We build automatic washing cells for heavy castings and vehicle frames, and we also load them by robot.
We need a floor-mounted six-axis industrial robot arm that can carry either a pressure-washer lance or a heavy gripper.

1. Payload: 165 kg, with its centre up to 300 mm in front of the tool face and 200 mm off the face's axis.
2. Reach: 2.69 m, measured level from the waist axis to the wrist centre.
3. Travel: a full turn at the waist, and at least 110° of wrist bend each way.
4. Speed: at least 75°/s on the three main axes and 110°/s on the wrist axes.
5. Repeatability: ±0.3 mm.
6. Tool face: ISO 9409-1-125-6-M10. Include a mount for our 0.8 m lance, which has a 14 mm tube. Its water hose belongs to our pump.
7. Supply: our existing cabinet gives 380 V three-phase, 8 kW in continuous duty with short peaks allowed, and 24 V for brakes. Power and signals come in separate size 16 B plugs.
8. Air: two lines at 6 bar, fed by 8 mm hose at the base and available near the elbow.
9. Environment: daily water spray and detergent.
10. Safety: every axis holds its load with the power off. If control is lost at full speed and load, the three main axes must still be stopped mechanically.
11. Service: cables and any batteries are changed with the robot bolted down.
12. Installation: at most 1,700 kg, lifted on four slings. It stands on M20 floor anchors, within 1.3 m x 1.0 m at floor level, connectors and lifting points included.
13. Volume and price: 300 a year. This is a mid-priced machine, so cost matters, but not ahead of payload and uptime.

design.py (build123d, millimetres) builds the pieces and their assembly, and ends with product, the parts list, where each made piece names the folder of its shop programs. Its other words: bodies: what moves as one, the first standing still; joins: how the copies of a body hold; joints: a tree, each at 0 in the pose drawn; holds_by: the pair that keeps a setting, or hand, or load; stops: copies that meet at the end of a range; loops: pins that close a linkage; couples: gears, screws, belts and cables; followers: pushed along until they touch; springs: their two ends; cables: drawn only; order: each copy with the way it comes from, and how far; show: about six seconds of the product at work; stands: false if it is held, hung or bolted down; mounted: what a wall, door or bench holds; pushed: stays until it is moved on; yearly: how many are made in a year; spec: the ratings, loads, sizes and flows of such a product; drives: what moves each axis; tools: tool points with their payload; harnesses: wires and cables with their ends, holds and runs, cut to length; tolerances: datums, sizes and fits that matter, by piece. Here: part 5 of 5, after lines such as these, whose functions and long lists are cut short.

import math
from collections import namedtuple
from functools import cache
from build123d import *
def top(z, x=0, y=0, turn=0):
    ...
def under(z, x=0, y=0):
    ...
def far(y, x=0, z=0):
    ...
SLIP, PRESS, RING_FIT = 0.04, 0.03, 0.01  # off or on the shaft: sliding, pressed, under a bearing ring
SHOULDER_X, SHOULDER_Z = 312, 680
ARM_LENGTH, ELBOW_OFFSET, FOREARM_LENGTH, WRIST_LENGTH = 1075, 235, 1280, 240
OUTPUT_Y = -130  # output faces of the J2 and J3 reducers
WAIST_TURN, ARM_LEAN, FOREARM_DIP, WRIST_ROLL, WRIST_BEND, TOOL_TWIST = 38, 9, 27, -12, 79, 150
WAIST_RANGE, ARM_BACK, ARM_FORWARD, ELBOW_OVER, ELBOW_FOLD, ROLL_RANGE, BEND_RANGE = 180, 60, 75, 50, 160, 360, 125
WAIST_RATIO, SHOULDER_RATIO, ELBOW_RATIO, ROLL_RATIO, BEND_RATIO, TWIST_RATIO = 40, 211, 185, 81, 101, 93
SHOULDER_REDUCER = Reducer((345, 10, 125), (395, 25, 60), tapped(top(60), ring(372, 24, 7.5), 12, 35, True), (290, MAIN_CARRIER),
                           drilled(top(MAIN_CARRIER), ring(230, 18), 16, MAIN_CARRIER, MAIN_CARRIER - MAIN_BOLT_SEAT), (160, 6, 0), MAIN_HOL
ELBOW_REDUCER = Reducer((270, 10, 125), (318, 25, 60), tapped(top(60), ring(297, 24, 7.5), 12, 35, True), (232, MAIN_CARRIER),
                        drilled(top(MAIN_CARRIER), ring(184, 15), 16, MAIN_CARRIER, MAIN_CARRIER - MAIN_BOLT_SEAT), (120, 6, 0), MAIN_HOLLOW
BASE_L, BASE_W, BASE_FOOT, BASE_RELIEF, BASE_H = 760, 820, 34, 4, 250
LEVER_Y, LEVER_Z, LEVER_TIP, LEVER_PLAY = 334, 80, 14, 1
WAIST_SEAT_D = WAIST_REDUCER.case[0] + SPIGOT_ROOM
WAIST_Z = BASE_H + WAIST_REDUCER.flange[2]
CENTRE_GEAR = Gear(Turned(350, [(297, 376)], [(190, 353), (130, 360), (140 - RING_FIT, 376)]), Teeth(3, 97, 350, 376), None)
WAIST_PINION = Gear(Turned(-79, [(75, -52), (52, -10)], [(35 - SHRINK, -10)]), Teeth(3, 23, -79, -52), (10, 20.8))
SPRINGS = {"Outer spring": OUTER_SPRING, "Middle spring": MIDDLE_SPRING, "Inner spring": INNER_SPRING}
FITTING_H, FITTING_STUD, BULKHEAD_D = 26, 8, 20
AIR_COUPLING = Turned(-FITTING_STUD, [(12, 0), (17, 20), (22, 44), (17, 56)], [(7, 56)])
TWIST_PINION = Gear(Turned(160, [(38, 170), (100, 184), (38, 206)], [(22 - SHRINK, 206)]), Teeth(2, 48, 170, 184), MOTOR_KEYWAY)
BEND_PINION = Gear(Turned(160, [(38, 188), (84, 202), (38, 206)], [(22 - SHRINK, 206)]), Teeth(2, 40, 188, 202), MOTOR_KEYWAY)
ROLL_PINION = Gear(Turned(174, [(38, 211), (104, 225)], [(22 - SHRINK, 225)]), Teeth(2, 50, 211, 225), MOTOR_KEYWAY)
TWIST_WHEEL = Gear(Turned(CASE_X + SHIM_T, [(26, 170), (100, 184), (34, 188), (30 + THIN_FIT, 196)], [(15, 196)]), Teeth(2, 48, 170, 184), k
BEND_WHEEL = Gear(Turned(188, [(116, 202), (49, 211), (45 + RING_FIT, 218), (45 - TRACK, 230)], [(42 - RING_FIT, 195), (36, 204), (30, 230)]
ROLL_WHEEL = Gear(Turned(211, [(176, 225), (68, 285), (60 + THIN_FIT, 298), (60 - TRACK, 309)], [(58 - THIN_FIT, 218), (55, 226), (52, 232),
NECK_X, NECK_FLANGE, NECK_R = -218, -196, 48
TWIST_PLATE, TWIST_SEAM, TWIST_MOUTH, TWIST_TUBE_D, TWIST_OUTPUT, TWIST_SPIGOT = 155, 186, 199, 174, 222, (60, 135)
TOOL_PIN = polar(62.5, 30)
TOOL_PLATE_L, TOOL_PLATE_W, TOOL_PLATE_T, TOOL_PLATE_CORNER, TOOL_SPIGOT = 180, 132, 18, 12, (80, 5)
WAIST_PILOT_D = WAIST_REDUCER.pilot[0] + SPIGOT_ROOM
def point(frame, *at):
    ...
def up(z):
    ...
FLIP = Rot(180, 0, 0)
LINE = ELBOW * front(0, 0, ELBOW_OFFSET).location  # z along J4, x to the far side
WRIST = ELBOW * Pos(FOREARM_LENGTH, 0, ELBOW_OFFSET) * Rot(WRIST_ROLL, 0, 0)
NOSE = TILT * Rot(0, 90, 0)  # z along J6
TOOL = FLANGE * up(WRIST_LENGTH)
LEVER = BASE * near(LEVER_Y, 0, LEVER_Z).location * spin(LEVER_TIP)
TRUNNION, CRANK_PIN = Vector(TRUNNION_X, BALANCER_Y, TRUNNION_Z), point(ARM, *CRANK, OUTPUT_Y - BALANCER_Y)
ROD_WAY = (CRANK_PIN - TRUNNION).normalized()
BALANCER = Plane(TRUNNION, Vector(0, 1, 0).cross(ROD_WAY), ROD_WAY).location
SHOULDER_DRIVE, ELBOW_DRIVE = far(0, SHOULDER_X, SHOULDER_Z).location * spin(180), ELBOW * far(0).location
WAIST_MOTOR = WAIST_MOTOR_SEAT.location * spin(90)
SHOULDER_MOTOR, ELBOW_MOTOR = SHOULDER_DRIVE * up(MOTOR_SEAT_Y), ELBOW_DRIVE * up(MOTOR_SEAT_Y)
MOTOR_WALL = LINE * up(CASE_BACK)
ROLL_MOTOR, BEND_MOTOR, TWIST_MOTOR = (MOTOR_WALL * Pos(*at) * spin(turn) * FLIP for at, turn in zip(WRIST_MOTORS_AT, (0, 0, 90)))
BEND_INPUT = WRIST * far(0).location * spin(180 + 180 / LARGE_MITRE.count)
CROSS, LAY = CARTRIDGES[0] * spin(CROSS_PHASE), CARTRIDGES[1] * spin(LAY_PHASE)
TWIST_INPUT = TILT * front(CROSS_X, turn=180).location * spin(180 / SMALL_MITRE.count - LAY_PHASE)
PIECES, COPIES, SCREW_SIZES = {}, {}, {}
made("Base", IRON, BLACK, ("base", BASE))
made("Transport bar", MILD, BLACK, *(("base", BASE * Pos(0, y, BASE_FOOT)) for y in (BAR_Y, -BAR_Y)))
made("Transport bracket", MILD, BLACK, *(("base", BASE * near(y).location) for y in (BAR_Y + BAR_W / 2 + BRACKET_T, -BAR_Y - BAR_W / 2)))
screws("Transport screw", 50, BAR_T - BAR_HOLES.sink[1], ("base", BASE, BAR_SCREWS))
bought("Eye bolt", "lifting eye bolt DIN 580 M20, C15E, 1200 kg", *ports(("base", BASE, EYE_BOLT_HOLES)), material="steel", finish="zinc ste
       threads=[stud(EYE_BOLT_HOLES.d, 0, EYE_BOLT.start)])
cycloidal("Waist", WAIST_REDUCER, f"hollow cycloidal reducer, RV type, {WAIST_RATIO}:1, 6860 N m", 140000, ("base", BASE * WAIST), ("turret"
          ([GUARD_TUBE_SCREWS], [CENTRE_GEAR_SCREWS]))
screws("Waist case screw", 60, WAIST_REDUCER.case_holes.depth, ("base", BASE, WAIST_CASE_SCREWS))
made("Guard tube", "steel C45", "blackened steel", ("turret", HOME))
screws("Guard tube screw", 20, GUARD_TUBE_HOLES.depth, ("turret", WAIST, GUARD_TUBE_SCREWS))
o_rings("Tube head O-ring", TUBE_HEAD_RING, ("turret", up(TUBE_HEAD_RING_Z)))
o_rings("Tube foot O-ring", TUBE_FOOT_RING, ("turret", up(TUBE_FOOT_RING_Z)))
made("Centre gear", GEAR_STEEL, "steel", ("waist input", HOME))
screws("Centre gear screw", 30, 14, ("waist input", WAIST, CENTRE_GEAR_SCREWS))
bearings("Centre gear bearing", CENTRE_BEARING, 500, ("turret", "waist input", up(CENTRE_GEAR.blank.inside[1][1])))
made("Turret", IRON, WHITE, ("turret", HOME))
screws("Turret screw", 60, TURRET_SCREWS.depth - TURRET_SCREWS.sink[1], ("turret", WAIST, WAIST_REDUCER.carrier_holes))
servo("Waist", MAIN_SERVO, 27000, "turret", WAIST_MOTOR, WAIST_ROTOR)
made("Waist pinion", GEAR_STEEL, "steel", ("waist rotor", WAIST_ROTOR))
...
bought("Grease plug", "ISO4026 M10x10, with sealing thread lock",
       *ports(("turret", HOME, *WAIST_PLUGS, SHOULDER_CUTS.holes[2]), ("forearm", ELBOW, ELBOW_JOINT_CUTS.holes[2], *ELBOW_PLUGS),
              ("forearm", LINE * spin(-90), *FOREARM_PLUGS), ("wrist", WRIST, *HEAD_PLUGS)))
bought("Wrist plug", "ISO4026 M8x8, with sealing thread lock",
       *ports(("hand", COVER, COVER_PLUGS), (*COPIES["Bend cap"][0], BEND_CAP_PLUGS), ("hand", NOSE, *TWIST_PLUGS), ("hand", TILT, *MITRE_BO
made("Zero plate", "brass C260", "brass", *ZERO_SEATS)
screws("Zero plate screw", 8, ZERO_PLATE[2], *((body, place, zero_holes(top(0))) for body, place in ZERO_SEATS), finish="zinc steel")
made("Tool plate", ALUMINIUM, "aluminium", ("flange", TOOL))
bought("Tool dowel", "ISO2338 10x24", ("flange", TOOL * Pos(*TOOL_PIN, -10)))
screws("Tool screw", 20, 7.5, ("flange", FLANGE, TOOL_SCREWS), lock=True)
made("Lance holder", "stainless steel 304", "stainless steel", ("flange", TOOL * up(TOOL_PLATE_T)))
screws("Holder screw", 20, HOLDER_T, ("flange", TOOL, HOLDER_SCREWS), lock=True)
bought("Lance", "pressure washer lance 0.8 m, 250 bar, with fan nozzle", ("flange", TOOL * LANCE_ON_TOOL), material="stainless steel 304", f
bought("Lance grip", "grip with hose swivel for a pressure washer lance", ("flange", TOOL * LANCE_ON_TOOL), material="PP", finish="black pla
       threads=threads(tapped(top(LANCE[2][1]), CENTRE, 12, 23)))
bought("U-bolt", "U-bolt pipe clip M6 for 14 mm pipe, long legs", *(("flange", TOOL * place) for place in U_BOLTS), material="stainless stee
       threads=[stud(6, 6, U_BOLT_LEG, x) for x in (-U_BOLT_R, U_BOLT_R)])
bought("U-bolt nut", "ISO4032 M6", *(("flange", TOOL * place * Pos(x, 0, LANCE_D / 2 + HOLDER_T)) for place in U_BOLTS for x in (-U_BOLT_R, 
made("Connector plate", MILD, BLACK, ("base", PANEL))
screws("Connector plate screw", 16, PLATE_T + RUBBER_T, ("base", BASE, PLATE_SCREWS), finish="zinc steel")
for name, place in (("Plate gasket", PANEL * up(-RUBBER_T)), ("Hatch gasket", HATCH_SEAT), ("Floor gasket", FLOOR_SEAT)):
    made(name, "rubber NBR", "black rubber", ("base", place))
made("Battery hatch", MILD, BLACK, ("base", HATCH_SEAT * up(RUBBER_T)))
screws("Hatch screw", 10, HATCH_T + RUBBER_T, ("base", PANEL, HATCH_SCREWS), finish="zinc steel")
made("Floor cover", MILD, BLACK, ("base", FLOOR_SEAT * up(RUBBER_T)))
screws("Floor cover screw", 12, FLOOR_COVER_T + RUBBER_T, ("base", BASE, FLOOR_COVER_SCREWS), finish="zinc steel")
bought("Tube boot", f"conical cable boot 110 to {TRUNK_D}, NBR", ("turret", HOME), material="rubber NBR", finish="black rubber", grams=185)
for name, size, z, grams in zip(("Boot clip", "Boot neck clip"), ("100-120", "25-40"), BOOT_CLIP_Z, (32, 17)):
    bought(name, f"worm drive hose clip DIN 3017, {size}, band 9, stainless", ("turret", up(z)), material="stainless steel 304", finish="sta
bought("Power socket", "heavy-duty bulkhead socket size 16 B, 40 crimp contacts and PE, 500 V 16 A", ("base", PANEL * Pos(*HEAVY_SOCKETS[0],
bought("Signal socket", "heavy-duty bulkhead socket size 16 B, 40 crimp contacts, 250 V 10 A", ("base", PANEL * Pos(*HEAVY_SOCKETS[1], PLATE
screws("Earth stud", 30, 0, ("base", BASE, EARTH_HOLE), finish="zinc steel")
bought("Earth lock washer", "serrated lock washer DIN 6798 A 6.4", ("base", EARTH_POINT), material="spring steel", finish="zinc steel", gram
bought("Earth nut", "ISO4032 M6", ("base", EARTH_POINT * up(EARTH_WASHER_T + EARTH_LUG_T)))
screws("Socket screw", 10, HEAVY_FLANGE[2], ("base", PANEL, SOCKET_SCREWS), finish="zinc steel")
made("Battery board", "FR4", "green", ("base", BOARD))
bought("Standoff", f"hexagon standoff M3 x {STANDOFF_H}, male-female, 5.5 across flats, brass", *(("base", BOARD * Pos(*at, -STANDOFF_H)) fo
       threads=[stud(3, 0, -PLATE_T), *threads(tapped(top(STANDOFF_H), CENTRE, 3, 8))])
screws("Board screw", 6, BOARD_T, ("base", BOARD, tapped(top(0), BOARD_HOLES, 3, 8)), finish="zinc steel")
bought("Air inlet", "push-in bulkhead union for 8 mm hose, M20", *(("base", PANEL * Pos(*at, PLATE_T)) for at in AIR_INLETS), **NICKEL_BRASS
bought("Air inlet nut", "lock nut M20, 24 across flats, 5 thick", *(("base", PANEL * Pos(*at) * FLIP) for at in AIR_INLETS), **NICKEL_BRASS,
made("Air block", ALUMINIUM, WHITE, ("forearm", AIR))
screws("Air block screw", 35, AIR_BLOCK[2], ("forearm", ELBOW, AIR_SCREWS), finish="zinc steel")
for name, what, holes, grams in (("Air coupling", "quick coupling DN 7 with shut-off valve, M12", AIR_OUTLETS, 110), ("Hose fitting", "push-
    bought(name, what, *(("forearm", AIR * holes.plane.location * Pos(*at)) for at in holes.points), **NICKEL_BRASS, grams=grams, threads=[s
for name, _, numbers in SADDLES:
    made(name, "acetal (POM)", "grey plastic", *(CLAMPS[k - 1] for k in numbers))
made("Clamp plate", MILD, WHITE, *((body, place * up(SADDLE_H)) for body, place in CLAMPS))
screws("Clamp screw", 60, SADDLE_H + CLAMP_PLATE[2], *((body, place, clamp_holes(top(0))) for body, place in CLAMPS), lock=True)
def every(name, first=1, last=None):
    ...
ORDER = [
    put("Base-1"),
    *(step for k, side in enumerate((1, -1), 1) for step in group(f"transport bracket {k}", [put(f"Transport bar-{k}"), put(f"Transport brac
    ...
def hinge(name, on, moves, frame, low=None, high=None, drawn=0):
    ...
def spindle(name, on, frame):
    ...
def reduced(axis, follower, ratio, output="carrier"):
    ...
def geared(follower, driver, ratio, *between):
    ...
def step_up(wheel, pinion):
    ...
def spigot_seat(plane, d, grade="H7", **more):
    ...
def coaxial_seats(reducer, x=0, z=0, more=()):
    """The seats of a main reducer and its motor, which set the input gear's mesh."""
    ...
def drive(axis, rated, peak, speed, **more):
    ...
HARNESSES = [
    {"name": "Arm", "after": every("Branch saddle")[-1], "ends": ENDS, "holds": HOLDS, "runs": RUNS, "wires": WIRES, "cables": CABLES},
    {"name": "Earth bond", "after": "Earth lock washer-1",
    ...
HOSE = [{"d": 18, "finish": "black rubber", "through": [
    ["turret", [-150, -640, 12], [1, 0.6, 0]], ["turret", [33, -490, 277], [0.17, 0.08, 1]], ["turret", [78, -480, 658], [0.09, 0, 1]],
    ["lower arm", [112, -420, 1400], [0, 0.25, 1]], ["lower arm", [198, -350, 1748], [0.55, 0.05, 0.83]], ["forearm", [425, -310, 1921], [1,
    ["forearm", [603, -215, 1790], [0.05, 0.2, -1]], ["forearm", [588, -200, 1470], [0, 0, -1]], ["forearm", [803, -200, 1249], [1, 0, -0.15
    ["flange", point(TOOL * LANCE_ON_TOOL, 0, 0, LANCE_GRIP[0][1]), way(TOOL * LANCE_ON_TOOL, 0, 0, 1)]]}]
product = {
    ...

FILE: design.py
    "joints": [
        # J4 to J6 end at the controller's limits alone
        hinge("waist", "base", "turret", up(WAIST_Z), -WAIST_RANGE, WAIST_RANGE, WAIST_TURN),
        hinge("shoulder", "turret", "lower arm", SHOULDER_DRIVE * up(OUTPUT_Y), -ARM_BACK, ARM_FORWARD, -ARM_LEAN),
        hinge("elbow", "lower arm", "forearm", ELBOW_DRIVE * up(OUTPUT_Y), -ELBOW_OVER, ELBOW_FOLD, 90 + ARM_LEAN + FOREARM_DIP),
        hinge("roll", "forearm", "wrist", LINE * up(FOREARM_LENGTH + NECK_X), -ROLL_RANGE, ROLL_RANGE, WRIST_ROLL),
        hinge("bend", "wrist", "hand", WRIST * far(0).location, -BEND_RANGE, BEND_RANGE, WRIST_BEND),
        hinge("twist", "hand", "flange", NOSE * up(TWIST_OUTPUT), -ROLL_RANGE, ROLL_RANGE, TOOL_TWIST - 180),
        {**hinge("stop lever", "base", "stop lever", LEVER, -LEVER_TIP, LEVER_TIP, LEVER_TIP), "holds_by": "load"},
        spindle("waist input", "turret", up(WAIST_Z)), spindle("waist rotor", "turret", WAIST_MOTOR),
        spindle("shoulder rotor", "turret", SHOULDER_MOTOR), spindle("elbow rotor", "forearm", ELBOW_MOTOR),
        spindle("roll shaft", "forearm", MOTOR_WALL), spindle("roll rotor", "forearm", ROLL_MOTOR * FLIP),
        spindle("bend input", "wrist", BEND_INPUT), spindle("bend shaft", "forearm", MOTOR_WALL), spindle("bend rotor", "forearm", BEND_MOTOR * FLIP),
        spindle("twist input", "hand", TWIST_INPUT), spindle("lay shaft", "hand", LAY), spindle("cross shaft", "hand", CROSS),
        spindle("twist shaft", "forearm", MOTOR_WALL), spindle("twist rotor", "forearm", TWIST_MOTOR * FLIP),
        # The balancer only follows J2; its two ranges enclose that travel
        hinge("balancer swing", "turret", "balancer", Pos(TRUNNION) * far(0).location, -25, 25),
        {"name": "balancer stroke", "type": "slide", "on": "balancer", "moves": "rod", "at": TRUNNION, "axis": ROD_WAY, "range": [-2, 208]}],
    "stops": [{"joint": "stop lever", "at": at, "between": ["Stop lever-1", buffer]} for at, buffer in zip((0, -2 * LEVER_TIP), every("Waist buffer"))],
    "followers": [{"joint": "stop lever", "between": ["Stop lever-1", "Waist dog-1"], "pushed": True}],
    "loops": [{"between": ["rod", "lower arm"], "at": CRANK_PIN, "axis": [0, 1, 0]}],
    # The wrist is a differential. Against the forearm, the controller turns the bend shaft by J4 - 100 J5, and the twist shaft by J4 - J5 + 93 J6.
    "couples": [
        reduced("Waist", "waist input", WAIST_RATIO), geared("waist rotor", "waist input", step_up(CENTRE_GEAR, WAIST_PINION), "Waist pinion-1", "Centre gear-1"),
        reduced("Shoulder", "shoulder rotor", SHOULDER_RATIO), reduced("Elbow", "elbow rotor", -ELBOW_RATIO),
        reduced("Roll", "roll shaft", ROLL_RATIO), geared("roll rotor", "roll shaft", step_up(ROLL_WHEEL, ROLL_PINION), "Roll pinion-1", "Roll gear-1"),
        reduced("Bend", "bend input", 1 - BEND_RATIO, "case"),  # with the case as its output, the reducer takes one turn less, and the other way
        geared("bend shaft", "bend input", 1, "Neck mitre gear-1", "Large mitre gear-1"),
        geared("bend rotor", "bend shaft", step_up(BEND_WHEEL, BEND_PINION), "Bend pinion-1", "Bend gear-1"),
        reduced("Twist", "twist input", TWIST_RATIO), geared("lay shaft", "twist input", -1, "Small mitre gear-3", "Small mitre gear-4"),
        geared("cross shaft", "lay shaft", -1, "Cross gear-1", "Cross gear-2"), geared("twist shaft", "cross shaft", 1, "Small mitre gear-1", "Small mitre gear-2"),
        geared("twist rotor", "twist shaft", step_up(TWIST_WHEEL, TWIST_PINION), "Twist pinion-1", "Twist gear-1")],
    "springs": [{"copy": f"{name}-1", "from": ["rod", point(BALANCER, 0, 0, spring.start)], "to": ["balancer", point(BALANCER, 0, 0, spring.end)]}
                for name, spring in SPRINGS.items()],
    # Motor torque x ratio x 0.8, or the reducer's rating (2.5 times that at peak) where that is lower.
    # J2 shares its load with the balancer. With 165 kg 300 mm off the flange its part is at most 5,100 N m leaning forward, and 5,750 reaching over backward
    "drives": [drive("Waist", 4720, 14800, 95), drive("Shoulder", 5900, 17500, 85), drive("Elbow", 4900, 12250, 95),
               drive("Roll", 1050, 2690, 125), drive("Bend", 1070, 3060, 125, **{"with": "roll"}), drive("Twist", 490, 1225, 190, **{"with": "bend"})],
    "tools": [{"on": "Tool flange-1", "at": TOOL.position, "payload_kg": 165}],
    "harnesses": HARNESSES,
    "cables": HOSE,
    "order": ORDER,
    "show": [{"move": {"waist": -35, "shoulder": 30, "elbow": -45, "roll": 12, "bend": -10, "twist": 30}, "seconds": 1.2},
             {"move": {"waist": 35, "shoulder": 35, "elbow": -50, "roll": 35, "bend": 5, "twist": 55}, "seconds": 1.3},
             {"move": {"waist": 35, "shoulder": 70, "elbow": -55, "roll": 12, "bend": -45, "twist": 30}, "seconds": 1},
             {"move": {"waist": -35, "shoulder": 66, "elbow": -50, "roll": -20, "bend": -35, "twist": 5}, "seconds": 1.3},
             {"move": {"waist": 0, "shoulder": 0, "elbow": 0, "roll": 0, "bend": 0, "twist": 0}, "seconds": 1.4}],
    "tolerances": {
        "Base": {"features": [spigot_seat(top(BASE_H), WAIST_SEAT_D, "JS8")]},
        "Turret": coaxial_seats(SHOULDER_REDUCER, SHOULDER_X, SHOULDER_Z, [spigot_seat(under(WAIST_Z), WAIST_PILOT_D, "JS8")]),
        "Elbow housing": coaxial_seats(ELBOW_REDUCER),
        "Tool flange": {"features": [spigot_seat(top(WRIST_LENGTH), TOOL_SPIGOT[0], position=0.025), spigot_seat(top(WRIST_LENGTH, *TOOL_PIN), 10, position=0.025)]},
        "Tool plate": {"features": [spigot_seat(top(2), TOOL_SPIGOT[0] - SLIP, "h7", position=0.025), spigot_seat(top(TOOL_PLATE_T, *TOOL_PIN), 10, position=0.025)]}},
    "stands": False,
    "mounted": ["Base-1"],
    "spec": {"grams": 1420000, "volts": 380, "watts": 8000, "mates": [["Tool flange-1", "PCD 125"]],
             "flows": [{"of": "air", "bar": 6, "in": point(feed, 0, 0, FITTING_H - 2), "out": point(outlet, 0, 0, AIR_COUPLING.outside[-1][1] - 2), "bore": 4}
                       for (_, feed), (_, outlet) in zip(COPIES["Hose fitting"], COPIES["Air coupling"])]},
}
